Subject: Motorized actuators for our vacuum chambers, framework tender

Dear design office,

We are a public research laboratory. In our vacuum chambers, mirror mounts and small stages are set with hand micrometers, so every correction means venting. We want a motorized linear actuator to take the micrometer's place. We expect to order 200 a year. The price should be in the middle of the market.

It must push 30 N over 25 mm at 0.15 mm/s, with a position reading of 0.05 µm or finer. Springs in the mounts hold the load against the tip, so it never pulls and sees no side load. We always approach a setting from the same side. A setting then stays for days with the power off and must not creep.

The mounts have a 10 mm H7 bore and take a shank 15 mm long, 10 mm h6, with an M10 x 0.5 thread at its front. Some stages use four M2 screws on a 15 mm square around the shank instead. At home the tip may stand at most 5 mm beyond the shank. Behind the mounting face there is room for 130 mm of length and a section of 30 x 25 mm. The mount carries the whole weight, so please stay under 180 g, plug included and cable excluded.

The chambers run at 10⁻⁶ mbar. Our controller stands outside. It supplies 12 V for a motor, with an adjustable current limit, and 5 V for sensors. The connection is 2 m of cable with a male 15-pin high-density D-sub plug.

The controller needs a signal at each end of travel, and a broken wire must read as an end. If the signals are ignored, the actuator must stop without jamming. Staff must also be able to read the position to 1 mm through a viewport, without power.

Our own workshop must be able to change the cable or the motor with hand tools.

Kind regards,
Chamber engineering

# The design

**What the brief settles**

The load is a pure push of 30 N along the axis, at a speed that makes a full stroke last 25 / 0.15 = 167 s. I add two cases. A stage may jam, and I allow 100 N for that, held by the controller's current limit. Someone may also lean on the end of the motor while the shank is clamped, and I take 100 N sideways. Power-off holding calls for a drive that locks itself.

**One line of shafts**

A gearmotor beside the screw would shorten the unit, but a 20 mm housing plus a 16 mm gearhead makes 36 mm, and the room is 30 mm. So motor, gearhead, screw and tip lie on one axis.

There are two ways to let a turning screw advance. The motor can ride along with it, but then its lead flexes at every stroke and the motor needs a guide. I keep the motor still and put a sliding coupling between gearhead and screw. The spindle retracts into the coupling, so the two share their length. The unit ends 115.5 mm behind the mounting face.

The tip turns with the spindle. A 4.5 mm ball touches the load on the axis, which keeps the rubbing small.

**A screw of 0.25 mm pitch**

M6 x 0.25 needs 0.15 / 0.25 = 0.6 turns a second, or 36 rpm. A bought 12 V gearmotor with three stages of 5.2 (140.6 to 1) then runs at 5,060 rpm. Its 16-line encoder gives 64 counts a motor turn, so one count is 250 µm / (64 x 140.6) = 0.028 µm. A 0.5 mm pitch on the same motor gives 0.056 µm and misses the target. A stepper straight on the screw, at 200 steps a turn, moves 1.25 µm a step.

With friction of 0.15, the screw asks 30 N x 2.92 mm x (0.014 + 0.173) = 16 mNm. The motor's 2.5 mNm through the gearhead at half efficiency gives 2.5 x 140.6 x 0.5 = 176 mNm. That much could harm a fine thread, so the current limit is set to 0.055 A, for about 53 mNm or 100 N. The lead angle is 0.8 degrees, so the screw holds without a brake.

The spindle is 420 stainless bar of 30 HRC and the nut phosphor bronze. Twelve millimetres of thread are 48 turns with about 110 mm² of flank, so 30 N press with 0.27 MPa. Thread hardened and ground after turning is not needed at that pressure.

**Keeping the thrust off the gearhead**

The gearhead's shaft bears only about 4.9 N along its axis. The thrust therefore goes from ball to spindle, nut and shank, and straight into the mount.

A bronze sleeve on the gearhead's shaft has two slots, and a 2.5 mm pin across the spindle's tail slides in them. At 16 mNm the pin presses each slot with 16 / 7.7 = 2.1 N. Sliding friction is then about 0.6 N, well inside what the shaft bears. The slots are closed at the front, so the halves cannot spread.

**The shank has little wall to spare**

The outside is fixed at 10 mm, and a nut around a 6 mm screw needs a 7.5 mm bore. At the 9.2 mm root groove 0.85 mm of wall is left. The sideways 100 N acts 113 mm away, and 11.3 N m over a section modulus of 42.7 mm³ give 265 MPa. The bonded nut shares the bending and brings this to about 210 MPa. Cold-drawn 304 yields at about 400 MPa. That leaves 190 MPa x 22.3 mm² = 4.2 kN for the pull of the mounting nut.

The shank is pressed into the housing from behind, up to a flange that takes the pull of a mounting nut. On stages that use the four M2 screws, the thrust pushes the other way and the press fit alone holds it. I estimate its grip at 5 N m or more, which is near 1,000 N along the axis.

A press fit on the nut would close its thread. It slips in with 0.02 mm of play, is bonded round a waist, and is shut in by a staked lip.

**Stopping without jamming**

A plain shoulder would tighten the screw like a bolt. Instead, a disc on the drive pin carries a small dog on each face. At 1 mm beyond each end of travel a dog meets a fixed one flank to flank and stops the turning. The pitch limits their size. They are 0.3 mm high and overlap by 0.15 mm. One turn earlier they pass 0.07 mm apart.

Threads start at any angle, so the nut and the rear stop ring are each turned until the bite is right, and then fixed.

**One disc for the eye and the sensors**

The disc's front land, 1.1 mm wide, is the pointer behind the scale. On the face of a flat scale the lines would stand 3.7 mm in front of it, and a view 8 degrees off would shift the reading by 0.5 mm. So the lines stand on a ledge that hangs from the scale into the housing's window, 0.3 mm clear of the disc and within 0.9 mm of the part of the pointer that is read. A groove behind it carries a plastic flag along without turning it. The flag's vanes cut the beam of an optical sensor 0.5 mm beyond each end of travel, ahead of the dogs. Position errors of ±0.3 mm still leave the order right. Each output is low only while light gets through. The controller's input must pull the line up, so that a broken wire reads as an end.

**The housing**

The disc needs a 13.5 mm cavity in a 20 mm square. Two corner reliefs give a driver access to two of the four screws between the blocks, and 0.75 mm of wall is left between relief and cavity. A 15 mm cavity would leave none.

The housing is two blocks and a side cover, milled from 6061 and left bare for vacuum. At 200 a year, casting tools would not pay for themselves. These three pieces weigh about 40 g. In steel they would weigh about 115 g and take the unit past 180 g. Each block has its bores cut in one holding, which keeps the gearhead in line with the nut. Round pieces are turned, the flag is milled from acetal, and the scale is milled from 6061 and engraved.

**Cable and board**

A narrow board under the cover carries both sensors, the motor filter and two keyed sockets. The nine-core cable and the motor's lead pass through rubber grommets, which one clamp squeezes when the cover is screwed down. The board is FR4, etched to our own layout. Gearmotor, sensors, sockets, ball, pin, grommets, screws and cable are bought. Screws in closed holes are vented.

**Assembly and repair**

1. The shank is pressed in, then the nut is set, bonded and staked.
2. The gearmotor is screwed to the rear block from inside, followed by the stop ring and the spindle with its sleeve.
3. The motor runs the greased spindle into the nut. The blocks are tightened with the plunger running near home, so that they settle in line.
4. Flag, board, leads, clamp, cover and scale follow.

A cable change needs only the cover off. A motor change means parting the blocks and taking out the stop ring, whose bite must then be set again. The sleeve's set screw must also face its access hole, and a dead motor has to be turned there by hand through its gearhead.

**Check against the brief**

- Travel 25 mm: met, the dogs meet 1 mm beyond each end.
- 0.15 mm/s: open until the motor's curve shows 5,060 rpm at 12 V under 30 N.
- 30 N: met, with about three times the torque at the current limit; to be confirmed under load.
- Reading: met, 0.028 µm against 0.05 µm. This is the encoder's count. Gearhead play and about 0.45 µm in the coupling are lost on a reversal, so the one-sided approach matters.
- Holding without power: the screw locks itself, 0.014 against 0.173 of friction. Creep over days isn't shown, and must be measured at the tip under 30 N.
- Shank, thread and M2 square: met, 10 h6 x 15 mm, M10 x 0.5 and 15 mm.
- Tip at home: met, 4.5 mm of at most 5 mm.
- Room: met, 115.5 mm long (130 mm) and 26.5 x 20 mm across (30 x 25 mm).
- Mass: met, about 150 g by estimate, under 180 g.
- 10⁻⁶ mbar: to be tested. Board, plastics, grease, epoxy and rubber all give off gas.
- Supply, cable and plug: met for 12 V, 5 V, 2 m and the male 15-pin plug. The laboratory must still confirm that its current limit goes down to 0.055 A.
- End signals and broken wire: met, provided that the controller's inputs pull the lines up.
- Stop without jamming: open, and to be tested. At full speed the rotor may put 0.9 N m on the dogs, up to three times the gearhead's continuous rating. That is 154 N on a bite of 0.15 x 1.3 mm, or 790 MPa, and the shank's dog yields at about 400 MPa, the others at about 700 MPa. All must become harder or the blow softer, and the gearhead's maker must allow the peak. They are for accidents, not for homing.
- Reading by eye: met, with a line for every millimetre. The lines lie within 0.9 mm of the pointer, so a view 27 degrees off shifts the reading by less than 0.5 mm (0.9 mm x tan 27° = 0.46 mm).
- Repair with hand tools: met for the cable. For the motor it is to be tested, because a dead one must be turned through its gearhead.
- Price: not costed; it must be set against the market before release.

Two more weak spots remain. The cable is unscreened and its emissions are unmeasured. The tip must never see a side load.

design.py (build123d, millimetres) builds the pieces and their assembly, and ends with product, the parts list, where each made piece names the folder of its shop programs. Its other words: bodies: what moves as one, the first standing still; joins: how the copies of a body hold; joints: a tree, each at 0 in the pose drawn; couples: gears, screws, belts and cables; cables: drawn only; order: each copy with the way it comes from, and how far; show: about six seconds of the product at work; stands: false if it is held, hung or bolted down; mounted: what a wall, door or bench holds; set: formed after fitting; carries: the load of its use; yearly: how many are made in a year; spec: the ratings, loads, sizes and flows of such a product; drives: what moves each axis; tools: tool points with their payload; unit: two parts of one bought reducer or screw. Part 1 of 2:

FILE: design.py
"""Vacuum motorized linear actuator: 25 mm travel, 30 N, 0.15 mm/s.

A gearmotor turns a slotted sleeve. A pin across the tail of the spindle slides in the slots, and the spindle screws itself
through a bronze nut in the shank. The pin also carries a disc, whose front land is the pointer of the scale, whose groove
moves a flag between two light barriers, and whose dogs are the end stops.
The axis lies along y, with y = 0 at the front face of the body. The scale faces -x and the cover +x.
"""
from math import cos, radians, sin, tan

from build123d import *


# Ratings
TRAVEL, OVERTRAVEL = 25, 1
THRUST, PEAK_THRUST, SPEED = 30, 100, 0.15
AXIS_HEIGHT = 35
EDGE = 0.3  # edge break and lead-in
COARSE = {1.6: 0.35, 2: 0.4, 3: 0.5}  # ISO 261 pitches
CLEARANCE = {1.6: 1.8, 2: 2.2}  # ISO 273, medium and fine
M3, M2, M1_6 = 3, 2, 1.6
DRILL_POINT = 118
SUNK_HEAD_D, COUNTERSINK_D = 3.8, 4.4  # ISO 14581 M2
EAR_SCREW_L, TIE_SCREW_L, GEAR_SCREW_L, BOARD_SCREW_L, COVER_SCREW_L, SCALE_SCREW_L, SET_SCREW_L = 8, 16, 5, 5, 10, 4, 3

# Front body
SIDE, BODY_L, BODY_CORNER = 20, 40, 1
HALF = SIDE / 2
EAR_L, RELIEF_W, RELIEF_DEPTH, RELIEF_R = 5, 5.5, 4, 1.6
FACE_HOLE_PITCH, FACE_HOLE_MOUTH = 15, 2.7
FACE_HOLES = [(i * FACE_HOLE_PITCH / 2, k * FACE_HOLE_PITCH / 2) for i in (-1, 1) for k in (-1, 1)]
EAR_SCREW_PITCH = 16
EAR_SCREWS = [(-EAR_SCREW_PITCH / 2, k * EAR_SCREW_PITCH / 2) for k in (-1, 1)]  # a ball-end driver passes the front ear at 6 degrees
TIE_SCREWS = FACE_HOLES[2:]  # two more, from the rear on the cover side
TAP_DEPTH, TAP_DRILL_DEPTH = 4.5, 6  # blind holes
CAVITY_D = 13.5
SPIGOT_D, SPIGOT_L, SPIGOT_PLAY = 17, 1.5, 0.04
SEAT_D, SEAT_L = 10.2, 6  # the shank is pressed into it from the cavity
WINDOW_L, WINDOW_W, WINDOW_R, WINDOW_DEPTH = 29.2, 7, 1, 4.4  # the ledge of the scale hangs in it
CHANNEL_W, CHANNEL_X, TONGUE_SLOT_W = 4, 7.7, 2  # the flag slides in the channel, on its floor
SENSOR_POCKET = (4, 6.5, 1.6)  # length, width and corner radius
PAD_D, PAD_H, THIRD_PAD = 4.2, 0.8, (21, -4.8)  # three pads keep the copper of the board off the housing

# Scale plate
SCALE_Y, SCALE_W, SCALE_T, SCALE_R, SCALE_PLAY = 1, 10, 1, 2, 0.2
SCALE_L = BODY_L - SCALE_Y - SCALE_PLAY
ZERO_Y = 34
MID_Y = ZERO_Y - TRAVEL / 2
VIEW_L, VIEW_W, VIEW_Z = 28.8, 5.5, 0.25  # the opening over lines and pointer
LEDGE_L, LEDGE_W, LEDGE_Z, LEDGE_T, LEDGE_DEPTH = TRAVEL + 1, 3.8, 0.6, 0.5, 3.2  # carries the lines, 0.3 clear of the disc
TICK_Z, TICK_W, TICK_DEPTH, TICK_SHORT, TICK_LONG = 0.3, 0.15, 0.15, 1.4, 2
TICKS = [(ZERO_Y - mm, TICK_SHORT if mm % 5 else TICK_LONG) for mm in range(TRAVEL + 1)]
SCALE_SCREW_Y, SCALE_HOLE_D = 3.8, 3.1

# Shank: 10 h6 seat and M10 x 0.5, as on the micrometer head that it replaces
SHANK_D, SHANK_L, SHANK_PITCH, SHANK_THREAD_L = 10, 15, 0.5, 7
GROOVE_D, GROOVE_W, ROOT_GROOVE_W, SHANK_CHAMFER = 9.2, 2, 1, 0.4
SEAT_ALLOWANCE, SHANK_THREAD_ALLOWANCE = 0.005, 0.05  # off the diameters, for h6 and 6g
SHANK_PRESS, SHANK_LEAD_IN = 0.03, 0.4  # ground tail and bored seat stray +-0.015 together; holds 5 N m at the least
FLANGE_D, FLANGE_T = 13, 1  # takes the pull of the mounting nut, and carries the front dog
SHANK_END = SEAT_L + FLANGE_T
SPINDLE_WAY_D, MOUTH_L = 6.4, 1

# Nut: a plain guide right behind the mouth of the shank, the thread, and a skirt that keeps the staking away from the thread
NUT_D, NUT_PLAY = 7.5, 0.02  # a land on the guide and one on the skirt keep the nut in line with the gearhead
LAND_L, WAIST_D = 5, 7.4  # the waist between them takes the epoxy, and keeps the pressed shank off the thread
LIP_W, LIP_T = 0.25, 0.5  # staked over the nut as its thrust shoulder
NUT_THREAD_L, SKIRT_D, SKIRT_L = 12, 6.3, 2  # the staking draws in the end of the skirt, which still clears the spindle
NUT_Y = MOUTH_L - SHANK_L
NUT_L = SHANK_END - LIP_T - NUT_Y
GUIDE_L = NUT_L - NUT_THREAD_L - SKIRT_L

# End stops: a dog on the disc meets a fixed one flank to flank. That stops the turning without tightening the screw, so it backs off freely.
# One turn earlier the dogs pass 0.07 apart. They stand in line with the drive pin, where the rocking of the disc doesn't change their bite.
DOG_X, DOG_W, DOG_H, DOG_BITE = 5.2, 2, 0.3, 0.15
STOP_GAP = 2 * DOG_H - DOG_BITE

# Disc
DISC_D, DISC_L = 13, 8
DISC_Y = SHANK_END + STOP_GAP + OVERTRAVEL + TRAVEL
POINTER_W = 2 * (ZERO_Y - DISC_Y)
TRACK_D, TRACK_W = 10.6, 2  # the groove for the tongue of the flag

# Sliding coupling: 17 N m a radian at full travel. Play and wind-up lose 0.45 um on a reversal under 30 N.
PIN_D, PIN_L, PIN_Y, PIN_FIT = 2.5, 12, 39, 0.01  # slips into the spindle, where a set screw locks it
PIN_PLAY, DISC_PIN_HOLE_D = 0.03, 2.55  # with the float of the gearhead's shaft they take up its offset from the nut
SLEEVE_D, SLEEVE_PLAY, SLEEVE_Y, SLEEVE_L = 9, 0.04, 8, 44.5
SLEEVE_WEB, KEY_HOLE_D = 1.5, 2.2  # the web seats on the end of the gearhead's shaft
PIN_RUN = TRAVEL + 3 * OVERTRAVEL
PIN_RUN_AT = PIN_Y - TRAVEL / 2 - SLEEVE_Y

# Spindle, M6 x 0.25
SPINDLE_D, PITCH = 6, 0.25  # turned on bar of 30 HRC as sold, instead of hardened and ground
GUIDE_PLAY, THREAD_PLAY = 0.02, 0.015  # off the crests and off the pitch diameter, for 9 um of end play
CREST_D = SPINDLE_D - GUIDE_PLAY
TIP_OUT, BALL_D, BALL_OUT = 4.5, 4.5, 2
NOSE_D, NOSE_L = 5, 2.2
NOSE_Y = -SHANK_L - TIP_OUT + BALL_OUT
BALL_SEAT_D = 4.55  # the ball centres itself in the drill's cone, which takes the thrust, and is bedded in epoxy
BALL_AT = BALL_D / 2 - BALL_OUT
BALL_APEX = BALL_AT + BALL_D / 2 / sin(radians(DRILL_POINT / 2))
BALL_SEAT_L = BALL_APEX - BALL_SEAT_D / 2 / tan(radians(DRILL_POINT / 2))
TAIL_D = 5.5  # below the root of the thread
SHOULDER_AT, PIN_AT = DISC_Y - NOSE_Y, PIN_Y - NOSE_Y
SPINDLE_L = PIN_AT + PIN_D / 2 + SET_SCREW_L

# Rear block
BLOCK_L = 20
HOUSING_L = BODY_L + BLOCK_L
GEAR_RECESS_D, GEAR_RECESS_L, BLOCK_WALL = 16.2, 3, 2
BLOCK_CAVITY_D, BLOCK_CAVITY_L = 10.5, BLOCK_L - GEAR_RECESS_L - BLOCK_WALL
REGISTER_L, GEAR_BORE_D = 1.7, 4.3
TIE_BORE_D, TIE_BORE_L = 3.3, 7.5
ACCESS_D, ACCESS_Y = 3.4, 49.5  # for the set screw of the sleeve

# Stop ring: carries the rear dog, and is locked in the rear block by a set screw from below
STOP_BORE, STOP_L, STOP_PLAY = 10, 5, 0.05
STOP_D = CAVITY_D - STOP_PLAY
STOP_Y = DISC_Y + DISC_L + OVERTRAVEL + STOP_GAP
STOP_SEAT_L, STOP_SCREW_Y = STOP_Y + STOP_L - BODY_L, STOP_Y + STOP_L / 2

# Gearhead, 16 mm: 8 mm pilot, 4 x M2 on a 12 mm circle, 4 mm shaft with a flat
GEAR_D, GEAR_CASE_L, GEAR_FLANGE_L = 16, 18, 10
GEAR_Y = HOUSING_L - GEAR_RECESS_L
GEAR_PILOT_D, GEAR_PILOT_L, GEAR_NECK_D, GEAR_NECK_L = 8, 1, 7, 3.6
GEAR_PCD, GEAR_TAP_L = 12, 3.5
GEAR_SCREWS = [(GEAR_PCD / 2 * cos(radians(a)), GEAR_PCD / 2 * sin(radians(a))) for a in range(45, 360, 90)]
SHAFT_D, SHAFT_L, SHAFT_FLAT, SHAFT_FLAT_L, SHAFT_PLAY = 4, 10.5, 1.5, 6.5, 0.02
SHAFT_SEAT_AT = GEAR_Y - SHAFT_L - SLEEVE_Y
BUSH_D, GEAR_FRONT_L = 5.6, 5.5
MODULE, SUN_TEETH, PLANET_TEETH = 0.2, 15, 24  # three stages, drawn at their pitch circles
STAGE_RATIO = 2 + 2 * PLANET_TEETH / SUN_TEETH
SUN_D, PLANET_D = MODULE * SUN_TEETH, MODULE * PLANET_TEETH
RING_D, RING_OUT_D, RING_END = SUN_D + 2 * PLANET_D, 14.4, 23
CARRIER_D, CARRIER_T, PLANET_T, INPUT_PLANET_T, STAGE_GAP = 11.6, 2, 3, 2.4, 0.4
STAGE_L = CARRIER_T + PLANET_T + STAGE_GAP
CARRIER_Y = [GEAR_Y + GEAR_FRONT_L + STAGE_GAP + k * STAGE_L for k in range(3)]

# Coreless motor, 15 mm, with its encoder
MOTOR_D, MOTOR_L, CAP_L, MOTOR_EDGE, MOTOR_SHOULDER_R = 15, 25.5, 1.5, 0.5, 1
MOTOR_Y = GEAR_Y + GEAR_CASE_L + GEAR_FLANGE_L
DENT_D, DENT_DEPTH, DENT_AT, DENTS = 2, 0.5, 24, 4
MOTOR_BORE, MOTOR_WALL, MOTOR_PILOT_D, MOTOR_PILOT_L, ROTOR_SHAFT_D = 13.4, 2, 6, 1, 1.5
MAGNET_D, MAGNET_END, AIR_GAP, BRUSH_PLATE_AT, BRUSH_PLATE_T = 10.6, 17, 0.25, 21, 1.5
WHEEL_D, WHEEL_T, WHEEL_AT, HALL_BOARD_T = 8, 1.2, 22.8, 0.6
OUTLET_W, OUTLET_L, OUTLET_X, OUTLET_Z = 6, 3.5, 1, -1.5
CAP_Y = MOTOR_Y + MOTOR_L

# Side cover and cable clamp
COVER_T, COVER_W, COVER_NOSE, COVER_HEEL, COVER_BEVEL = 6.5, 18, 5.5, 2.5, 1.5
POCKET_FROM, POCKET_TO, POCKET_W, POCKET_DEPTH, POCKET_R = 5.2, 57.8, 15, 5, 1.6
COVER_SCREWS, COVER_BOSS_W = [(14, -4.8), (50.5, 4.8)], 4.2
CABLE_D, LEAD_D, WIRE_D, WIRE_PITCH, CORE_PITCH = 4, 2, 0.55, 0.58, 0.8
GROMMET_WALL, GROMMET_L = 0.5, 8
GROMMET_D, LEAD_GROMMET_D = CABLE_D + 2 * GROMMET_WALL, LEAD_D + 2 * GROMMET_WALL
SQUEEZE, SADDLE_DEPTH = 0.3, 0.4  # from each side: 12% of the cable in its grommet, and 20% of the jacketed motor lead in its own
CABLE_X = GROMMET_D / 2 - SQUEEZE - SADDLE_DEPTH
LEAD_X, LEAD_Z = LEAD_GROMMET_D / 2 - SQUEEZE, -4.9
LANE_X, LANE_Z = 3.5, -6.5  # of the cores of the motor lead beside the cable socket
GROMMETS = [(GROMMET_D, CABLE_X, 0), (LEAD_GROMMET_D, LEAD_X, LEAD_Z)]
ARCHES = [*GROMMETS, (LEAD_GROMMET_D, LEAD_X, -LEAD_Z)]  # the clamp fits either way round
CLAMP_L, CLAMP_PLAY = 5, 0.1
CLAMP_W = POCKET_W - 2 * CLAMP_PLAY
CLAMP_Y = POCKET_TO - CLAMP_PLAY - CLAMP_L / 2
GROMMET_Y = CLAMP_Y - CLAMP_L / 2 - EDGE

# Limit board
BOARD_FROM, BOARD_TO, BOARD_W, BOARD_T, BOARD_R = 5.5, 45.6, 14, 1, 1.5
BOARD_SCREWS = [(13, 4.3), (31, 4.3)]
BOARD_X, PADS = HALF + PAD_H, [*BOARD_SCREWS, THIRD_PAD]
BOARD_NOTCH_W, BOARD_NOTCH_Z = 5.6, -1.9  # clears the front boss of the cover
SH_PITCH, SH_DEPTH, SH_HEIGHT, SH_ENTRY, SH_GRIP, SH_TONGUE, SH_LOCK = 1, 4.25, 2.9, 3, 2, 1.8, 0.02  # JST SH side entry
MOTOR_WAYS, MOTOR_SOCKET = 6, (23.3, -2)  # y of the mouth, and z
CABLE_WAYS, CABLE_SOCKET = 9, (42.9, 0)

# Limit flag and its two slotted light barriers
FLAG_L, FLAG_PLAY = 5, 0.15
VANE_T, VANE_L, VANE_X, VANE_R = 1, 2.4, 9.5, 1.1
TONGUE_X, TONGUE_PLAY = 5.5, 0.08
FLAG_W, FLAG_H = CHANNEL_W - FLAG_PLAY, BOARD_X - CHANNEL_X - FLAG_PLAY
FLAG_Y = DISC_Y + POINTER_W + TRACK_W / 2
TONGUE_RUN, TONGUE_RUN_Y = TRAVEL + 2 * OVERTRAVEL + TRACK_W, FLAG_Y - TRAVEL / 2
SENSOR_SIZE, SENSOR_GAP, SENSOR_BASE, SENSOR_SLIT = (2.6, 4.5, 2.9), 2, 0.9, 0.3  # GP1S092HCPIF
# A limit trips as a vane covers its slit, half way from the end of the travel to the stop; board, sensor and flag stray +-0.3 together.
SENSOR_LEAD = VANE_L + (OVERTRAVEL - SENSOR_SLIT) / 2
SENSOR_YS = [FLAG_Y - TRAVEL - SENSOR_LEAD, FLAG_Y + FLAG_L + SENSOR_LEAD]

# D-sub plug: IEC 60807-3 shell E, 15 pins in three rows
DSUB_FLANGE, DSUB_SHELL, DSUB_JACK_PITCH, DSUB_PIN_PITCH = (30.8, 12.5, 1), (17.7, 9.1, 6), 25, (2.29, 1.98)
HOOD_L, HOOD_SHOULDER_L, HOOD_W, HOOD_NECK_W, HOOD_WALL = 28, 7, 19, 10, 1.2
DSUB_AT = (30, 54, DSUB_FLANGE[1] / 2)
BOW_Y, BOW_SAG = 84, 7.5

DOWN, UP = (Align.CENTER, Align.CENTER, Align.MAX), (Align.CENTER, Align.CENTER, Align.MIN)


def half_section(*points):
    """The half section (radius, y) of a round piece."""
    with BuildSketch() as sketch:
        Polygon(*points, align=None)
    return sketch.sketch


def across(y):
    """The plane (x, z) at y; it faces the tip."""
    return Plane.XZ.offset(-y)


def beside(x):
    """The plane (y, z) at x; it faces the cover."""
    return Plane.YZ.offset(x)


def circles(plane, spots, d):
    with BuildSketch(plane) as sketch:
        with Locations(*spots):
            Circle(d / 2)
    return sketch.sketch


def dog(y, side, d):
    """A stop dog on a face of diameter d. Its working flank lies in the plane z = 0, and the dog on that side of it."""
    with BuildSketch(across(y)) as sketch:
        with Locations((DOG_X, side * DOG_W / 2)):
            Rectangle(d, DOG_W, align=(Align.MIN, Align.CENTER))
        Circle(d / 2, mode=Mode.INTERSECT)
    return sketch.sketch


def make_front_body():
    with BuildPart() as body:
        Box(SIDE, BODY_L, SIDE, align=(Align.CENTER, Align.MIN, Align.CENTER))
        chamfer(body.edges().filter_by(Axis.Y), BODY_CORNER)
        chamfer(body.faces().filter_by(Axis.Y).edges(), EDGE)
        # Corner reliefs for the ear screws
        for way in (-1, 1):
            with BuildSketch(Plane.XY.offset(way * HALF)):
                with Locations((-HALF, BODY_L / 2)):
                    RectangleRounded(2 * RELIEF_W, BODY_L - 2 * EAR_L, RELIEF_R)
            extrude(amount=-way * RELIEF_DEPTH, mode=Mode.SUBTRACT)
            rim = body.edges().group_by(Axis.Z)[-1 if way > 0 else 0].filter_by_position(Axis.X, -HALF, 0)
            chamfer(rim.filter_by_position(Axis.Y, EAR_L - EDGE, BODY_L - EAR_L + EDGE), EDGE)
        # Spigot that centres the rear block
        extrude(circles(across(BODY_L), [(0, 0)], SPIGOT_D - SPIGOT_PLAY), -SPIGOT_L)
        chamfer(body.edges().group_by(Axis.Y)[-1], EDGE)
        # Seat of the shank, and the cavity
        end = BODY_L + SPIGOT_L
        revolve(half_section((0, 0), (SEAT_D / 2, 0), (SEAT_D / 2, SEAT_L - EDGE), (SEAT_D / 2 + EDGE, SEAT_L), (CAVITY_D / 2, SEAT_L),
                             (CAVITY_D / 2, end - EDGE), (CAVITY_D / 2 + EDGE, end), (0, end)), Axis.Y, mode=Mode.SUBTRACT)
        # Recess and window of the scale
        with BuildSketch(beside(-HALF)):
            with Locations((SCALE_Y - SCALE_PLAY, 0)):
                RectangleRounded(2 * BODY_L, SCALE_W + 2 * SCALE_PLAY, SCALE_R + SCALE_PLAY, align=(Align.MIN, Align.CENTER))
        extrude(amount=SCALE_T, mode=Mode.SUBTRACT)
        with BuildSketch(beside(-HALF)):
            with Locations((MID_Y, 0)):
                RectangleRounded(WINDOW_L, WINDOW_W, WINDOW_R)
        extrude(amount=WINDOW_DEPTH, mode=Mode.SUBTRACT)
        extrude(circles(beside(-HALF), [(SCALE_SCREW_Y, 0)], M2), HALF, mode=Mode.SUBTRACT)
        with Locations(beside(SCALE_T - HALF)), Locations((SCALE_SCREW_Y, 0)):
            Cone(SCALE_HOLE_D / 2, 0, SCALE_HOLE_D / 2, align=UP, mode=Mode.SUBTRACT)
        # Channel of the flag, with the pocket of the front sensor and the slot for the tongue
        with BuildSketch(beside(CHANNEL_X)):
            with Locations((SENSOR_YS[0], 0)):
                RectangleRounded(*SENSOR_POCKET)
                Rectangle(BODY_L, CHANNEL_W, align=(Align.MIN, Align.CENTER))
        extrude(amount=HALF, mode=Mode.SUBTRACT)
        with BuildSketch(beside(0)):
            with Locations((TONGUE_RUN_Y, 0)):
                SlotCenterToCenter(TONGUE_RUN, TONGUE_SLOT_W)
        extrude(amount=HALF, mode=Mode.SUBTRACT)
        # Pads of the board, and tapped holes that vent into the cavity
        extrude(circles(beside(HALF), PADS, PAD_D), PAD_H)
        extrude(circles(beside(BOARD_X), [*BOARD_SCREWS, COVER_SCREWS[0]], M2), -BOARD_X, mode=Mode.SUBTRACT)
        # Tapped holes of the front face; the two on the scale side run through the ears
        extrude(circles(across(0), FACE_HOLES[:2], M2), -2 * EAR_L, mode=Mode.SUBTRACT)
        extrude(circles(across(0), FACE_HOLES[2:], M2), -TAP_DEPTH, mode=Mode.SUBTRACT)
        extrude(circles(across(0), FACE_HOLES[2:], M2 - COARSE[M2]), -TAP_DRILL_DEPTH, mode=Mode.SUBTRACT)
        with Locations(across(0)), Locations(*FACE_HOLES):
            Cone(0, FACE_HOLE_MOUTH / 2, FACE_HOLE_MOUTH / 2, align=DOWN, mode=Mode.SUBTRACT)
        # Holes for the ear screws and the tie screws
        extrude(circles(across(BODY_L), EAR_SCREWS, CLEARANCE[M2]), 2 * EAR_L, mode=Mode.SUBTRACT)
        extrude(circles(across(BODY_L), TIE_SCREWS, M1_6), TAP_DEPTH, mode=Mode.SUBTRACT)
        extrude(circles(across(BODY_L), TIE_SCREWS, M1_6 - COARSE[M1_6]), TAP_DRILL_DEPTH, mode=Mode.SUBTRACT)
    return body.part


def make_rear_block():
    with BuildPart() as block:
        Box(SIDE, BLOCK_L, SIDE, align=(Align.CENTER, Align.MIN, Align.CENTER))
        chamfer(block.edges().filter_by(Axis.Y), EDGE)
        chamfer(block.faces().filter_by(Axis.Y).edges(), EDGE)
        # Register for the spigot, seat of the stop ring, room for the sleeve, pilot bore and recess for the gearhead
        seat = BLOCK_L - GEAR_RECESS_L
        revolve(half_section((0, 0), (SPIGOT_D / 2 + EDGE, 0), (SPIGOT_D / 2, EDGE), (SPIGOT_D / 2, REGISTER_L),
                             (CAVITY_D / 2 + EDGE, REGISTER_L), (CAVITY_D / 2, REGISTER_L + EDGE), (CAVITY_D / 2, STOP_SEAT_L),
                             (BLOCK_CAVITY_D / 2, STOP_SEAT_L), (BLOCK_CAVITY_D / 2, BLOCK_CAVITY_L),
                             (GEAR_PILOT_D / 2, BLOCK_CAVITY_L), (GEAR_PILOT_D / 2, seat - EDGE), (GEAR_PILOT_D / 2 + EDGE, seat),
                             (GEAR_RECESS_D / 2, seat), (GEAR_RECESS_D / 2, BLOCK_L - EDGE), (GEAR_RECESS_D / 2 + EDGE, BLOCK_L),
                             (0, BLOCK_L)), Axis.Y, mode=Mode.SUBTRACT)
        # Screws of the gearhead, and the set screw of the stop ring
        with Locations(across(0)), Locations(*GEAR_SCREWS):
            CounterBoreHole(CLEARANCE[M2] / 2, GEAR_BORE_D / 2, BLOCK_CAVITY_L, seat)
        extrude(circles(Plane.XY, [(0, STOP_SCREW_Y - BODY_L)], M3), -HALF, mode=Mode.SUBTRACT)
        # Ear screws and tie screws
        extrude(circles(across(0), EAR_SCREWS, M2), -TAP_DEPTH, mode=Mode.SUBTRACT)
        extrude(circles(across(0), EAR_SCREWS, M2 - COARSE[M2]), -TAP_DRILL_DEPTH, mode=Mode.SUBTRACT)
        extrude(circles(across(BLOCK_L), TIE_SCREWS, CLEARANCE[M1_6]), BLOCK_L, mode=Mode.SUBTRACT)
        extrude(circles(across(BLOCK_L), TIE_SCREWS, TIE_BORE_D), TIE_BORE_L, mode=Mode.SUBTRACT)
        # Pocket of the rear sensor, open to the channel of the flag
        with BuildSketch(beside(CHANNEL_X)):
            RectangleRounded(2 * (SENSOR_YS[1] - BODY_L) + SENSOR_POCKET[0], *SENSOR_POCKET[1:])
        extrude(amount=HALF, mode=Mode.SUBTRACT)
        # Key hole and cover screw
        screw_y, screw_z = COVER_SCREWS[1]
        extrude(circles(beside(HALF), [(ACCESS_Y - BODY_L, 0)], ACCESS_D), -HALF, mode=Mode.SUBTRACT)
        extrude(circles(beside(HALF), [(screw_y - BODY_L, screw_z)], M2), -TAP_DRILL_DEPTH, mode=Mode.SUBTRACT)
        # Saddle for the grommet of the cable
        with Locations((HALF + GROMMET_D / 2 - SADDLE_DEPTH, GROMMET_Y - BODY_L, 0)):
            Sphere(GROMMET_D / 2, rotation=(-90, 0, 0), mode=Mode.SUBTRACT)
            Cylinder(GROMMET_D / 2, GROMMET_L, rotation=(-90, 0, 0), align=UP, mode=Mode.SUBTRACT)
    return block.part


def make_side_cover():
    with BuildPart() as cover:
        with BuildSketch():
            Polygon((0, 0), (COVER_T - COVER_NOSE, 0), (COVER_T, COVER_NOSE), (COVER_T, HOUSING_L - COVER_HEEL),
                    (COVER_T - COVER_HEEL, HOUSING_L), (0, HOUSING_L), align=None)
        extrude(amount=COVER_W / 2, both=True)
        with BuildSketch(across(0)) as end_view:
            Rectangle(COVER_T, COVER_W, align=(Align.MIN, Align.CENTER))
            chamfer(end_view.vertices().group_by(Axis.X)[-1], COVER_BEVEL)
        extrude(amount=-HOUSING_L, mode=Mode.INTERSECT)
        # Pocket for board and clamp, with a boss from each side wall
        with BuildSketch(beside(0)) as pocket:
            with Locations((POCKET_FROM, 0)):
                Rectangle(POCKET_TO - POCKET_FROM, POCKET_W, align=(Align.MIN, Align.CENTER))
            for y, z in COVER_SCREWS:
                with Locations((y, 2 * z)):
                    Rectangle(COVER_BOSS_W, 2 * abs(z) + COVER_BOSS_W, mode=Mode.SUBTRACT)
            fillet(pocket.vertices(), POCKET_R)
        extrude(amount=POCKET_DEPTH, mode=Mode.SUBTRACT)
        # Notches for the grommets of the cable and the motor lead
        with BuildSketch(across(HOUSING_L)):
            for d, x, z in GROMMETS:
                with Locations((0, z)):
                    SlotCenterToCenter(2 * x, d)
        extrude(amount=HOUSING_L - CLAMP_Y, mode=Mode.SUBTRACT)
        with Locations(beside(COVER_T)), Locations(*COVER_SCREWS):
            CounterSinkHole(CLEARANCE[M2] / 2, COUNTERSINK_D / 2, counter_sink_angle=90)
    return cover.part


def make_cable_clamp():
    with BuildPart() as clamp:
        with BuildSketch(beside(0)):
            RectangleRounded(CLAMP_L, CLAMP_W, POCKET_R)
        extrude(amount=POCKET_DEPTH)
        # The arches are lower than the grommets, so the cover screws squeeze these against the block
        with BuildSketch(across(0)):
            for d, x, z in ARCHES:
                with Locations((0, z)):
                    SlotCenterToCenter(2 * (x - SQUEEZE), d)
        extrude(amount=CLAMP_L, both=True, mode=Mode.SUBTRACT)
    return clamp.part


def make_scale_plate():
    """Its face lies at x = 0, and y runs from the front face of the body."""
    with BuildPart() as plate:
        with BuildSketch(beside(0)) as outline:
            with Locations((SCALE_Y, 0)):
                Rectangle(SCALE_L, SCALE_W, align=(Align.MIN, Align.CENTER))
            fillet(outline.vertices().group_by(Axis.X)[0], SCALE_R)
        extrude(amount=SCALE_T)
        # Ledge on the back, and the opening that is milled down to it from the face
        with BuildSketch(beside(0)):
            with Locations((MID_Y, LEDGE_Z)):
                Rectangle(LEDGE_L, LEDGE_W, align=(Align.CENTER, Align.MAX))
        extrude(amount=LEDGE_DEPTH)
        with BuildSketch(beside(0)):
            with Locations((MID_Y, VIEW_Z)):
                RectangleRounded(VIEW_L, VIEW_W, WINDOW_R)
        extrude(amount=LEDGE_DEPTH - LEDGE_T, mode=Mode.SUBTRACT)
        with BuildSketch(beside(LEDGE_DEPTH - LEDGE_T)):
            for y, length in TICKS:
                with Locations((y, TICK_Z)):
                    Rectangle(TICK_W, length, align=(Align.CENTER, Align.MAX))
        extrude(amount=TICK_DEPTH, mode=Mode.SUBTRACT)
        with Locations(Location((0, SCALE_SCREW_Y, 0), (0, -90, 0))):
            CounterSinkHole(SCALE_HOLE_D / 2, COUNTERSINK_D / 2, counter_sink_angle=90)
    return plate.part


def make_shank():
    r, root, c, tail = SHANK_D / 2, GROOVE_D / 2, SHANK_CHAMFER, (SEAT_D + SHANK_PRESS) / 2
    seat = SHANK_THREAD_L - SHANK_L
    with BuildPart() as shank:
        # Mounting thread, relief, seat, root groove, press fit and flange
        revolve(half_section((0, -SHANK_L), (r - c, -SHANK_L), (r, c - SHANK_L), (r, seat - GROOVE_W - c), (root, seat - GROOVE_W),
                             (root, seat), (r, seat), (r, -ROOT_GROOVE_W), (root, -ROOT_GROOVE_W), (root, 0), (r, 0),
                             (tail, SHANK_LEAD_IN), (tail, SEAT_L), (FLANGE_D / 2, SEAT_L), (FLANGE_D / 2, SHANK_END), (0, SHANK_END)), Axis.Y)
        # Way for the spindle, seat of the nut, and the lip as staked
        way, lip, nut_end = SPINDLE_WAY_D / 2, NUT_D / 2 - LIP_W, NUT_Y + NUT_L
        revolve(half_section((0, -SHANK_L), (way + EDGE / 2, -SHANK_L), (way, EDGE / 2 - SHANK_L), (way, NUT_Y), (NUT_D / 2, NUT_Y),
                             (NUT_D / 2, nut_end), (lip, nut_end), (lip, SHANK_END), (0, SHANK_END)), Axis.Y, mode=Mode.SUBTRACT)
        extrude(dog(SHANK_END, 1, FLANGE_D), -DOG_H)
    return shank.part


def make_nut():
    r, waist, bore, skirt, c = (NUT_D - NUT_PLAY) / 2, WAIST_D / 2, SPINDLE_D / 2, SKIRT_D / 2, EDGE / 2
    thread_end = NUT_L - SKIRT_L
    with BuildPart() as nut:
        revolve(half_section((bore, c), (bore + c, 0), (r - EDGE, 0), (r, 2 * EDGE), (r, LAND_L), (waist, LAND_L + EDGE),
                             (waist, thread_end - EDGE), (r, thread_end), (r, NUT_L), (skirt, NUT_L),
                             (skirt, thread_end), (bore, thread_end)), Axis.Y)
    return nut.part


def make_spindle():
    r, tail, seat = CREST_D / 2, TAIL_D / 2, BALL_SEAT_D / 2
    with BuildPart() as spindle:
        # Seat of the ball, nose, thread and tail
        revolve(half_section((0, BALL_APEX), (seat, BALL_SEAT_L), (seat, 0), (NOSE_D / 2, 0), (r, NOSE_L), (r, SHOULDER_AT - EDGE),
                             (tail, SHOULDER_AT), (tail, SPINDLE_L - EDGE), (tail - EDGE, SPINDLE_L), (0, SPINDLE_L)), Axis.Y)
        # Holes for the drive pin and its set screw
        with Locations((0, PIN_AT, tail)):
            CounterSinkHole(PIN_D / 2, PIN_D / 2 + EDGE, counter_sink_angle=90)
        extrude(circles(across(SPINDLE_L), [(0, 0)], M3), SPINDLE_L - PIN_AT, mode=Mode.SUBTRACT)
        extrude(circles(across(SPINDLE_L), [(0, 0)], M3 - COARSE[M3]), TAP_DRILL_DEPTH, mode=Mode.SUBTRACT)
    return spindle.part


def make_disc():
    r, bore, root, track_end = DISC_D / 2, SLEEVE_D / 2, TRACK_D / 2, POINTER_W + TRACK_W
    with BuildPart() as disc:
        revolve(half_section((bore, EDGE), (bore + EDGE, 0), (r, 0), (r, POINTER_W), (root, POINTER_W), (root, track_end), (r, track_end),
                             (r, DISC_L), (bore + EDGE, DISC_L), (bore, DISC_L - EDGE)), Axis.Y)
        with Locations(beside(r)), Locations((PIN_Y - DISC_Y, 0)):
            CounterSinkHole(DISC_PIN_HOLE_D / 2, DISC_PIN_HOLE_D / 2 + EDGE, counter_sink_angle=90)
        extrude(dog(0, -1, DISC_D), DOG_H)
        extrude(dog(DISC_L, 1, DISC_D), -DOG_H)
    return disc.part


def make_stop_ring():
    r, bore = STOP_D / 2, STOP_BORE / 2
    with BuildPart() as ring:
        revolve(half_section((bore, 0), (r, 0), (r, STOP_L - EDGE), (r - EDGE, STOP_L), (bore, STOP_L)), Axis.Y)
        extrude(dog(0, -1, STOP_D), DOG_H)
    return ring.part


def make_drive_sleeve():
    r, way, shaft, key = (SLEEVE_D - SLEEVE_PLAY) / 2, SPINDLE_WAY_D / 2, SHAFT_D / 2, KEY_HOLE_D / 2
    floor = SHAFT_SEAT_AT - SLEEVE_WEB
    with BuildPart() as sleeve:
        revolve(half_section((way, EDGE), (way + EDGE, 0), (r - EDGE, 0), (r, EDGE), (r, SLEEVE_L - EDGE), (r - EDGE, SLEEVE_L),
                             (shaft + EDGE, SLEEVE_L), (shaft, SLEEVE_L - EDGE), (shaft, SHAFT_SEAT_AT), (key, SHAFT_SEAT_AT),
                             (key, floor), (way, floor)), Axis.Y)
        # Both slots are closed at the front, so the halves can't spread
        with BuildSketch():
            with Locations((0, PIN_RUN_AT)):
                SlotCenterToCenter(PIN_RUN, PIN_D + PIN_PLAY, rotation=90)
        extrude(amount=SLEEVE_D, both=True, mode=Mode.SUBTRACT)
        extrude(circles(beside(0), [(ACCESS_Y - SLEEVE_Y, 0)], M3), SLEEVE_D, mode=Mode.SUBTRACT)
    return sleeve.part


def make_limit_flag():
    """Its x runs from the axis, and y from the middle of the tongue. The board closes the channel over its block."""
    with BuildPart() as flag:
        # The sole with both vanes, the block, and the tongue with its lead-in
        with BuildSketch(beside(CHANNEL_X)) as sole:
            with Locations((FLAG_L / 2, 0)):
                Rectangle(FLAG_L, FLAG_W)
                Rectangle(FLAG_L + 2 * VANE_L, VANE_T)
            fillet(sole.vertices().sort_by_distance((FLAG_L / 2, 0, 0))[:4], VANE_R)
        extrude(amount=VANE_X - CHANNEL_X)
        with Locations((CHANNEL_X, 0, 0)):
            Box(FLAG_H, FLAG_L, FLAG_W, align=(Align.MIN, Align.MIN, Align.CENTER))
        with Locations((TONGUE_X, 0, 0)):
            Box(CHANNEL_X - TONGUE_X, TRACK_W - TONGUE_PLAY, VANE_T, align=(Align.MIN, Align.CENTER, Align.CENTER))
        chamfer(flag.edges().group_by(Axis.X)[0].filter_by(Axis.Z), EDGE)
    return flag.part


def make_limit_board():
    """Its x runs along the actuator from the front face of the body."""
    with BuildPart() as board:
        with BuildSketch() as outline:
            with Locations((BOARD_FROM, 0)):
                Rectangle(BOARD_TO - BOARD_FROM, BOARD_W, align=(Align.MIN, Align.CENTER))
            with Locations((COVER_SCREWS[0][0], BOARD_NOTCH_Z)):
                Rectangle(BOARD_NOTCH_W, BOARD_W, align=(Align.CENTER, Align.MAX), mode=Mode.SUBTRACT)
            fillet(outline.vertices(), BOARD_R)
            with Locations(*BOARD_SCREWS):
                Circle(CLEARANCE[M2] / 2, mode=Mode.SUBTRACT)
        extrude(amount=BOARD_T)
    return board.part


# The bought gearmotor

def make_gearhead_case():
    r, pilot = GEAR_D / 2, (GEAR_PILOT_D - SHAFT_PLAY) / 2
    with BuildPart() as case:
        revolve(half_section((BUSH_D / 2, -GEAR_NECK_L), (GEAR_NECK_D / 2, -GEAR_NECK_L), (GEAR_NECK_D / 2, -GEAR_PILOT_L),
                             (pilot, -GEAR_PILOT_L), (pilot, 0), (r - EDGE, 0), (r, EDGE), (r, GEAR_CASE_L),
                             (RING_OUT_D / 2, GEAR_CASE_L), (RING_OUT_D / 2, RING_END), (RING_D / 2, RING_END),
                             (RING_D / 2, GEAR_FRONT_L), (BUSH_D / 2, GEAR_FRONT_L)), Axis.Y)
        extrude(circles(across(0), GEAR_SCREWS, M2), -GEAR_TAP_L - 2 * COARSE[M2], mode=Mode.SUBTRACT)
    return case.part


def make_gearhead_flange():
    floor, r = RING_END - GEAR_CASE_L, GEAR_D / 2
    with BuildPart() as flange:
        revolve(half_section((RING_OUT_D / 2, 0), (r, 0), (r, GEAR_FLANGE_L - EDGE), (r - EDGE, GEAR_FLANGE_L),
                             (MOTOR_PILOT_D / 2, GEAR_FLANGE_L), (MOTOR_PILOT_D / 2, floor), (RING_OUT_D / 2, floor)), Axis.Y)
    return flange.part


def make_gearhead_bush():
    with BuildPart() as bush:
        with BuildSketch(across(GEAR_FRONT_L)):
            Circle(BUSH_D / 2)
            Circle((SHAFT_D + SHAFT_PLAY) / 2, mode=Mode.SUBTRACT)
        extrude(amount=GEAR_FRONT_L + GEAR_NECK_L)
    return bush.part


def planets(y):
    with BuildSketch(across(y)) as sketch:
        with PolarLocations((SUN_D + PLANET_D) / 2, 3):
            Circle((PLANET_D - MODULE / 2) / 2)
    return sketch.sketch


def make_gearhead_shaft():
    carrier = GEAR_FRONT_L + STAGE_GAP
    with BuildPart() as shaft:
        extrude(circles(across(carrier), [(0, 0)], SHAFT_D - SHAFT_PLAY), carrier + SHAFT_L)
        chamfer(shaft.edges().group_by(Axis.Y)[0], EDGE)
        with Locations((SHAFT_FLAT, -SHAFT_L, 0)):
            Box(SHAFT_D, SHAFT_FLAT_L, SHAFT_D, align=(Align.MIN, Align.MIN, Align.CENTER), mode=Mode.SUBTRACT)
        extrude(circles(across(carrier), [(0, 0)], CARRIER_D), -CARRIER_T)
        extrude(planets(carrier + CARRIER_T), -PLANET_T)
    return shaft.part


def make_planet_stage(face_width):
    # A carrier with the sun of the next stage; its three planets turn on pins but are drawn as one with it
    with BuildPart() as stage:
        extrude(circles(across(0), [(0, 0)], CARRIER_D), -CARRIER_T)
        extrude(planets(CARRIER_T), -face_width)
        extrude(circles(across(0), [(0, 0)], SUN_D), PLANET_T + STAGE_GAP / 2)
    return stage.part


def make_motor_housing():
    """The black sleeve with its front bearing, inner magnet and brush plate."""
    r, bore, way = MOTOR_D / 2, MOTOR_BORE / 2, ROTOR_SHAFT_D / 2 + SHAFT_PLAY
    plate = BRUSH_PLATE_AT + BRUSH_PLATE_T
    with BuildPart() as housing:
        revolve(half_section((way, -MOTOR_PILOT_L), (MOTOR_PILOT_D / 2, -MOTOR_PILOT_L), (MOTOR_PILOT_D / 2, 0), (r, 0),
                             (r, MOTOR_L), (bore, MOTOR_L), (bore, plate), (way, plate)), Axis.Y)
        fillet(housing.edges().filter_by(GeomType.CIRCLE).group_by(SortBy.RADIUS)[-1].sort_by(Axis.Y)[0], MOTOR_SHOULDER_R)
        revolve(half_section((0, MAGNET_END), (MAGNET_D / 2, MAGNET_END), (MAGNET_D / 2, MOTOR_WALL), (bore, MOTOR_WALL),
                             (bore, BRUSH_PLATE_AT), (0, BRUSH_PLATE_AT)), Axis.Y, mode=Mode.SUBTRACT)
        # Staking dents near the rear rim
        with Locations(across(DENT_AT)), PolarLocations(r, DENTS):
            Cylinder(DENT_D / 2, 2 * DENT_DEPTH, rotation=(0, 90, 0), mode=Mode.SUBTRACT)
    return housing.part


def make_motor_rotor():
    """Shaft, pinion, bell winding and commutator."""
    inner, outer, rim = MAGNET_D / 2 + AIR_GAP, MOTOR_BORE / 2 - AIR_GAP, MOTOR_WALL + 2 * AIR_GAP
    web, back, end = MAGNET_END + 2 * AIR_GAP, (MAGNET_END + BRUSH_PLATE_AT) / 2, BRUSH_PLATE_AT - AIR_GAP
    pinion = CARRIER_Y[2] + CARRIER_T + STAGE_GAP / 2 - MOTOR_Y
    with BuildPart() as rotor:
        extrude(circles(across(pinion), [(0, 0)], ROTOR_SHAFT_D), pinion - WHEEL_AT - WHEEL_T)
        extrude(circles(across(pinion), [(0, 0)], SUN_D), -PLANET_T)
        revolve(half_section((0, web), (inner, web), (inner, rim), (outer, rim), (outer, back), (ROTOR_SHAFT_D, back),
                             (ROTOR_SHAFT_D, end), (0, end)), Axis.Y)
    return rotor.part


def make_encoder_wheel():
    with BuildPart() as wheel:
        with BuildSketch(across(0)):
            Circle(WHEEL_D / 2)
            Circle(ROTOR_SHAFT_D / 2, mode=Mode.SUBTRACT)
        extrude(amount=-WHEEL_T)
    return wheel.part


def make_encoder_board():
    chip = (2, 0.5, 2)
    with BuildPart() as board:
        extrude(circles(across(0), [(0, 0)], MOTOR_BORE), HALL_BOARD_T)
        with Locations((0, -HALL_BOARD_T, WHEEL_D / 2)):
            Box(*chip, align=(Align.CENTER, Align.MAX, Align.MAX))
    return board.part


def make_encoder_cap():
    with BuildPart() as cap:
        extrude(circles(across(0), [(0, 0)], MOTOR_D), -CAP_L)
        fillet(cap.edges().group_by(Axis.Y)[-1], MOTOR_EDGE)
        with BuildSketch(across(CAP_L)):
            with Locations((OUTLET_X, OUTLET_Z)):
                RectangleRounded(OUTLET_W, OUTLET_W, 2 * MOTOR_EDGE)
        extrude(amount=-OUTLET_L)
        fillet(cap.edges().group_by(Axis.Y)[-1], EDGE)
    return cap.part


# Bought electric parts; those on the board are drawn in the board's axes

def make_limit_sensor():
    """It sits on the underside of the board; its beam crosses the gap between its two towers."""
    with BuildPart() as sensor:
        Box(*SENSOR_SIZE, align=DOWN)
        with Locations((0, 0, -SENSOR_BASE)):
            Box(SENSOR_SIZE[0], SENSOR_GAP, SENSOR_SIZE[2], align=DOWN, mode=Mode.SUBTRACT)
    return sensor.part


def make_socket(ways):
    """JST SH header; its mouth lies at x = 0."""
    tail = (0.7, 0.2, 0.3)
    with BuildPart() as socket:
        Box(SH_DEPTH, (ways + 2) * SH_PITCH, SH_HEIGHT, align=(Align.MAX, Align.CENTER, Align.MIN))
        with Locations((0, 0, SH_HEIGHT / 2)):
            Box(SH_ENTRY, (ways + 1) * SH_PITCH, SH_TONGUE, align=(Align.MAX, Align.CENTER, Align.CENTER), mode=Mode.SUBTRACT)
        with Locations((-SH_DEPTH, 0, 0)), GridLocations(0, SH_PITCH, 1, ways):
            Box(*tail, align=(Align.MAX, Align.CENTER, Align.MIN))
    return socket.part


def make_plug(ways):
    """JST SH housing with its friction lock, placed like its header."""
    with BuildPart() as plug:
        with Locations((0, 0, SH_HEIGHT / 2)):
            Box(SH_ENTRY, (ways + 1) * SH_PITCH + SH_LOCK, SH_TONGUE + SH_LOCK, align=(Align.MAX, Align.CENTER, Align.CENTER))
            Box(SH_GRIP, (ways + 1) * SH_PITCH, SH_HEIGHT - EDGE, align=(Align.MIN, Align.CENTER, Align.CENTER))
    return plug.part


def make_dsub_plug():
    width, height, depth = DSUB_SHELL
    wall, corner, pin_d, bevel = 0.4, 2.6, 0.76, 1.5
    jack_d, knob_d, knob_l = 2.8, 5, 8
    jacks = [(k * DSUB_JACK_PITCH / 2, 0) for k in (-1, 1)]
    side = [(DSUB_FLANGE[0] / 2, 0), (DSUB_FLANGE[0] / 2, HOOD_SHOULDER_L), (HOOD_W / 2, HOOD_SHOULDER_L),
            (HOOD_W / 2, HOOD_L - HOOD_NECK_W), (HOOD_NECK_W / 2, HOOD_L)]
    face = across(-DSUB_FLANGE[2])
    with BuildPart() as plug:
        # Hood
        with BuildSketch():
            Polygon(*side, *[(-x, y) for x, y in reversed(side)], align=None)
        extrude(amount=DSUB_FLANGE[1] / 2, both=True)
        chamfer(plug.faces().filter_by(Axis.Z).edges().filter_by_position(Axis.Y, bevel, HOOD_L), bevel)
        with BuildSketch():
            Polygon(*side, *[(-x, y) for x, y in reversed(side)], align=None)
            offset(amount=-HOOD_WALL, kind=Kind.INTERSECTION)
        extrude(amount=DSUB_FLANGE[1] / 2 - HOOD_WALL, both=True, mode=Mode.SUBTRACT)
        extrude(circles(across(HOOD_L), [(0, 0)], CABLE_D), 2 * HOOD_WALL, mode=Mode.SUBTRACT)
        # Flange, shell and pins
        with BuildSketch(across(0)):
            RectangleRounded(*DSUB_FLANGE[:2], 2 * bevel)
        extrude(amount=DSUB_FLANGE[2])
        with BuildSketch(face) as mouth:
            Trapezoid(width + 2 * corner * tan(radians(10)), height, 80, rotation=180)
            fillet(mouth.vertices(), corner)
            offset(amount=-wall, mode=Mode.SUBTRACT)
        extrude(amount=depth)
        with BuildSketch(face):
            for row in (-1, 0, 1):
                with Locations((DSUB_PIN_PITCH[0] / (4 if row else -4), row * DSUB_PIN_PITCH[1])):
                    with GridLocations(DSUB_PIN_PITCH[0], 0, 5, 1):
                        Circle(pin_d / 2)
        extrude(amount=depth - 2 * wall)
        # 4-40 jack screws
        extrude(circles(face, jacks, jack_d), depth / 2)
        extrude(circles(across(HOOD_SHOULDER_L), jacks, knob_d), -knob_l)
    return plug.part


# Standard parts, along z

def make_cap_screw(d, length):
    """ISO 4762"""
    head_d, key = {M1_6: (3, 1.5), M2: (3.8, 1.5)}[d]
    with BuildPart() as screw:
        Cylinder(d / 2, length, align=DOWN)
        Cylinder(head_d / 2, d, align=UP)
        ends = screw.edges().filter_by(GeomType.CIRCLE).group_by(Axis.Z)
        chamfer(ends[0] + ends[-1], d / 10)
        with BuildSketch(Plane.XY.offset(d)):
            RegularPolygon(key / 2, 6, major_radius=False)
        extrude(amount=-0.55 * d, mode=Mode.SUBTRACT)
    return screw.part


def make_sunk_screw(length):
    """ISO 14581 M2 with a T6 socket; z = 0 is the top of its head."""
    rim, cone = (COUNTERSINK_D - SUNK_HEAD_D) / 2, (SUNK_HEAD_D - M2) / 2
    socket_d, lobe_d, socket_depth = 1.75, 0.6, 0.7
    with BuildPart() as screw:
        Cylinder(M2 / 2, length, align=DOWN)
        chamfer(screw.edges().group_by(Axis.Z)[0], M2 / 10)
        Cylinder(SUNK_HEAD_D / 2, rim, align=DOWN)
        with Locations((0, 0, -rim)):
            Cone(M2 / 2, SUNK_HEAD_D / 2, cone, align=DOWN)
        with BuildSketch():
            Circle(socket_d / 2)
            with PolarLocations(socket_d / 2 + lobe_d / 10, 6):
                Circle(lobe_d / 2, mode=Mode.SUBTRACT)
        extrude(amount=-socket_depth, mode=Mode.SUBTRACT)
    return screw.part


def make_set_screw():
    """ISO 4026 M3"""
    key, socket_depth = 1.5, 1.2
    with BuildPart() as screw:
        Cylinder(M3 / 2, SET_SCREW_L, align=DOWN)
        chamfer(screw.edges().group_by(Axis.Z)[0], M3 / 8)
        with BuildSketch():
            RegularPolygon(key / 2, 6, major_radius=False)
        extrude(amount=-socket_depth, mode=Mode.SUBTRACT)
    return screw.part


def make_drive_pin():
    with BuildPart() as pin:
        Cylinder((PIN_D - PIN_FIT) / 2, PIN_L)
        chamfer(pin.edges().filter_by(GeomType.CIRCLE), PIN_D / 10)
    return pin.part


def make_grommet(d):
    with BuildPart() as grommet:
        Cylinder(d / 2, GROMMET_L, align=UP)
        Hole(d / 2 - GROMMET_WALL)
    return grommet.part


def make_ball():
    with BuildPart() as ball:
        Sphere(BALL_D / 2)
    return ball.part


# Placing

FORWARD, REARWARD, DOWNWARD = (90, 0, 0), (-90, 0, 0), (180, 0, 0)
TO_COVER, TO_SCALE, ON_SIDE, DOG_UP = (0, 90, 0), (0, -90, 0), (90, 90, 0), (0, -90, 0)
AHEAD, BACK, COVER_SIDE, SCALE_SIDE, ABOVE, BELOW = [0, -1, 0], [0, 1, 0], [1, 0, 0], [-1, 0, 0], [0, 0, 1], [0, 0, -1]


def point(x, y, z):
    """A point of the product, with z measured from the axis."""
    return [x, y, AXIS_HEIGHT + z]


def at(x, y, z, turn=(0, 0, 0)):
    return Location(tuple(point(x, y, z)), turn)


def way_point(x, y, z, direction=BACK):
    return ["housing", point(x, y, z), direction]


def contact(socket, ways, k):
    """Where wire k leaves the plug in a socket."""
    return way_point(BOARD_X + BOARD_T + SH_HEIGHT / 2, socket[0] + SH_GRIP, socket[1] + (k - (ways - 1) / 2) * SH_PITCH)


def motor_core(k):
    """From the motor plug past the cable socket into the jacket of the motor lead, which begins with its grommet."""
    dx, dz = (k % 3 - 1) * WIRE_PITCH, (k // 3 - 0.5) * WIRE_PITCH
    lane_x, lane_z = HALF + LANE_X + dx, LANE_Z + dz
    return [contact(MOTOR_SOCKET, MOTOR_WAYS, k),
            way_point(lane_x, CABLE_SOCKET[0] - SH_DEPTH - SH_GRIP, lane_z), way_point(lane_x, BOARD_TO, lane_z),
            way_point(HALF + LEAD_X + dx, GROMMET_Y, LEAD_Z + dz)]


def motor_lead():
    """Through its grommet, along the motor and into the outlet of the encoder cap."""
    gate_x, run_x, outlet_x = HALF + LEAD_X, GEAR_D / 2, OUTLET_X + OUTLET_W / 2
    end_y, bend = CAP_Y + CAP_L + OUTLET_L / 2, 3 * LEAD_D
    return [way_point(gate_x, GROMMET_Y, LEAD_Z), way_point(gate_x, GROMMET_Y + GROMMET_L, LEAD_Z),
            way_point(run_x, GEAR_Y + GEAR_CASE_L, LEAD_Z), way_point(run_x, MOTOR_Y, LEAD_Z),
            way_point(outlet_x + bend, end_y - bend, OUTLET_Z), way_point(outlet_x, end_y, OUTLET_Z, SCALE_SIDE)]


def cable_core(k):
    """From the cable plug into the jacket, which ends with its grommet."""
    return [contact(CABLE_SOCKET, CABLE_WAYS, k),
            way_point(HALF + CABLE_X + (k % 3 - 1) * CORE_PITCH, GROMMET_Y, (k // 3 - 1) * CORE_PITCH)]

def main_cable():
    """Out of the rear of the cover, and in a hanging half circle down to the contacts of its plug."""
    x, y, z = DSUB_AT
    exit_x, drop = HALF + CABLE_X, z - AXIS_HEIGHT
    top, bottom = Vector(exit_x, BOW_Y, -BOW_SAG), Vector(x, BOW_Y, drop)
    middle, up = (top + bottom) / 2, (top - bottom) / 2
    back = Vector(BACK) * up.length
    bow = [way_point(*(middle + up * cos(a) + back * sin(a)), list((back * cos(a) - up * sin(a)).normalized()))
           for a in map(radians, range(0, 181, 30))]
    return [way_point(exit_x, GROMMET_Y, 0), way_point(exit_x, GROMMET_Y + GROMMET_L, 0), *bow,
            way_point(x, y + HOOD_L, drop, AHEAD), way_point(x, y + HOOD_WALL, drop, AHEAD)]


if __name__ == "__main__":
    set_screw, sensor = make_set_screw(), make_limit_sensor()
    ear_screw, tie_screw = make_cap_screw(M2, EAR_SCREW_L), make_cap_screw(M1_6, TIE_SCREW_L)
    gear_screw, board_screw = make_cap_screw(M2, GEAR_SCREW_L), make_cap_screw(M2, BOARD_SCREW_L)
    cover_screw = make_sunk_screw(COVER_SCREW_L)
    assembly = Compound(children=[
        at(0, 0, 0) * make_front_body(),  # Front body-1
        at(0, BODY_L, 0) * make_rear_block(),  # Rear block-1
        at(HALF, 0, 0) * make_side_cover(),  # Side cover-1
        at(HALF, CLAMP_Y, 0) * make_cable_clamp(),  # Cable clamp-1
        at(HALF + CABLE_X, GROMMET_Y, 0, REARWARD) * make_grommet(GROMMET_D),  # Cable grommet-1
        at(HALF + LEAD_X, GROMMET_Y, LEAD_Z, REARWARD) * make_grommet(LEAD_GROMMET_D),  # Lead grommet-1
        at(-HALF, 0, 0) * make_scale_plate(),  # Scale plate-1
        at(0, 0, 0, DOG_UP) * make_shank(),  # Shank-1
        at(0, NUT_Y, 0) * make_nut(),  # Nut-1
        at(0, NOSE_Y, 0) * make_spindle(),  # Spindle-1
        at(0, NOSE_Y + BALL_AT, 0) * make_ball(),  # Ball-1
        at(0, DISC_Y, 0, DOG_UP) * make_disc(),  # Disc-1
        at(0, PIN_Y, 0) * make_drive_pin(),  # Drive pin-1
        at(0, NOSE_Y + SPINDLE_L, 0, REARWARD) * set_screw,  # Set screw-1
        at(0, SLEEVE_Y, 0) * make_drive_sleeve(),  # Drive sleeve-1
        at(SHAFT_FLAT + SET_SCREW_L, ACCESS_Y, 0, TO_COVER) * set_screw,  # Set screw-2
        at(0, STOP_Y, 0, DOG_UP) * make_stop_ring(),  # Stop ring-1
        at(0, STOP_SCREW_Y, -STOP_D / 2 - SET_SCREW_L, DOWNWARD) * set_screw,  # Set screw-3
        at(0, FLAG_Y, 0) * make_limit_flag(),  # Limit flag-1
        at(0, GEAR_Y, 0) * make_gearhead_case(),  # Gearhead case-1
        at(0, GEAR_Y + GEAR_CASE_L, 0) * make_gearhead_flange(),  # Gearhead flange-1
        at(0, GEAR_Y, 0) * make_gearhead_bush(),  # Gearhead bush-1
        at(0, GEAR_Y, 0) * make_gearhead_shaft(),  # Gearhead shaft-1
        at(0, CARRIER_Y[1], 0) * make_planet_stage(PLANET_T),  # Second planet stage-1
        at(0, CARRIER_Y[2], 0) * make_planet_stage(INPUT_PLANET_T),  # First planet stage-1
        at(0, MOTOR_Y, 0) * make_motor_housing(),  # Motor housing-1
        at(0, MOTOR_Y, 0) * make_motor_rotor(),  # Motor rotor-1
        at(0, MOTOR_Y + WHEEL_AT, 0) * make_encoder_wheel(),  # Encoder wheel-1
        at(0, CAP_Y, 0) * make_encoder_board(),  # Encoder board-1
        at(0, CAP_Y, 0) * make_encoder_cap(),  # Encoder cap-1
        at(BOARD_X, 0, 0, ON_SIDE) * make_limit_board(),  # Limit board-1
        *[at(BOARD_X, y, 0, ON_SIDE) * sensor for y in SENSOR_YS],  # Limit sensor
        at(BOARD_X + BOARD_T, *MOTOR_SOCKET, ON_SIDE) * make_socket(MOTOR_WAYS),  # Motor socket-1
        at(BOARD_X + BOARD_T, *MOTOR_SOCKET, ON_SIDE) * make_plug(MOTOR_WAYS),  # Motor plug-1
        at(BOARD_X + BOARD_T, *CABLE_SOCKET, ON_SIDE) * make_socket(CABLE_WAYS),  # Cable socket-1
        at(BOARD_X + BOARD_T, *CABLE_SOCKET, ON_SIDE) * make_plug(CABLE_WAYS),  # Cable plug-1
        Location(DSUB_AT) * make_dsub_plug(),  # D-sub plug-1
        *[at(x, BODY_L - EAR_L, z, FORWARD) * ear_screw for x, z in EAR_SCREWS],  # Ear screw
        *[at(x, HOUSING_L - TIE_BORE_L, z, REARWARD) * tie_screw for x, z in TIE_SCREWS],  # Tie screw
        *[at(x, GEAR_Y - BLOCK_WALL, z, FORWARD) * gear_screw for x, z in GEAR_SCREWS],  # Gearhead screw
        *[at(BOARD_X + BOARD_T, y, z, TO_COVER) * board_screw for y, z in BOARD_SCREWS],  # Board screw
        *[at(HALF + COVER_T, y, z, TO_COVER) * cover_screw for y, z in COVER_SCREWS],  # Cover screw
        at(-HALF, SCALE_SCREW_Y, 0, TO_SCALE) * make_sunk_screw(SCALE_SCREW_L),  # Scale screw-1
    ])


def thread(male, d, start, end, pitch=None):
    return {"male": male, "d": d, "pitch": pitch or COARSE[d], "from": list(start), "to": list(end)}


def copies(name, count):
    return [f"{name}-{k + 1}" for k in range(count)]


def sunk_screw(length):
    return {"bought": f"ISO 14581 M2x{length} countersunk Torx screw, A2", **A2,
            "threads": [thread(True, M2, (0, 0, (M2 - COUNTERSINK_D) / 2), (0, 0, -length))]}


def of_gearmotor(material, finish, grams, **more):
    return {"bought": "vacuum DC gear motor 12 V 2 W with 16 mm planetary gearbox 141:1 and 16-line encoder",
            "material": material, "finish": finish, "grams": grams, **more}


ALUMINIUM = {"material": "aluminium 6061-T6", "finish": "aluminium"}  # left bare for vacuum
A2 = {"material": "stainless steel 304", "finish": "stainless steel"}
TEMPERED = {"material": "stainless steel 420", "finish": "stainless steel"}  # bar of 30 HRC as sold, like the spindle's
FKM = {"material": "rubber FKM", "finish": "black rubber"}
GEARMOTOR = ["Gearhead case-1", "Gearhead flange-1", "Gearhead bush-1", "Gearhead shaft-1", "Second planet stage-1",
             "First planet stage-1", "Motor housing-1", "Motor rotor-1", "Encoder wheel-1", "Encoder board-1", "Encoder cap-1"]
TIP = point(0, -SHANK_L - TIP_OUT, 0)
WIRE_COLOURS = ["red", "black", "orange", "blue", "yellow", "green", "white", "grey", "brown"]

product = {
    "name": "Vacuum motorized linear actuator, 25 mm",
    "yearly": 200,
    "pieces": {
        "Front body": {"folder": "front_body", **ALUMINIUM},
        "Rear block": {"folder": "rear_block", **ALUMINIUM},
        "Side cover": {"folder": "side_cover", **ALUMINIUM},
        "Cable clamp": {"folder": "cable_clamp", **ALUMINIUM},
        "Stop ring": {"folder": "stop_ring", **TEMPERED},
        "Scale plate": {"folder": "scale_plate", **ALUMINIUM},
        # Cold-drawn bar, 400 MPa yield: 100 N across the end of the motor put 210 MPa on the root groove.
        "Shank": {"folder": "shank", **A2, "set": True,
                  "threads": [thread(True, SHANK_D, (0, -SHANK_L, 0), (0, SHANK_THREAD_L - GROOVE_W - SHANK_L, 0), SHANK_PITCH)]},
        "Nut": {"folder": "nut", "material": "phosphor bronze", "finish": "bronze",
                "threads": [thread(False, SPINDLE_D, (0, GUIDE_L, 0), (0, GUIDE_L + NUT_THREAD_L, 0), PITCH)]},
        "Spindle": {"folder": "spindle", "material": "stainless steel 420", "finish": "stainless steel",
                    "threads": [thread(True, SPINDLE_D, (0, NOSE_L, 0), (0, SHOULDER_AT, 0), PITCH)]},
        "Disc": {"folder": "disc", **TEMPERED},
        "Drive sleeve": {"folder": "drive_sleeve", "material": "phosphor bronze", "finish": "bronze"},
        "Limit flag": {"folder": "limit_flag", "material": "acetal (POM)", "finish": "black plastic"},
        "Limit board": {"folder": "limit_board", "material": "FR4", "finish": "green plastic"},
        "Ball": {"bought": f"BALL {BALL_D}", "material": "stainless steel 420", "finish": "chrome"},
        "Drive pin": {"bought": f"dowel pin {PIN_D} g6 x {PIN_L}, hardened and ground", "material": "stainless steel 420", "finish": "stainless steel"},
        "Cable grommet": {"bought": f"FKM rubber cable sleeve {GROMMET_D} x {GROMMET_L}, wall {GROMMET_WALL}", **FKM},
        "Lead grommet": {"bought": f"FKM rubber cable sleeve {LEAD_GROMMET_D} x {GROMMET_L}, wall {GROMMET_WALL}", **FKM},
        "Gearhead case": of_gearmotor("stainless steel 303", "steel", 15,
                                      threads=[thread(False, M2, (x, 0, z), (x, GEAR_TAP_L, z)) for x, z in GEAR_SCREWS]),
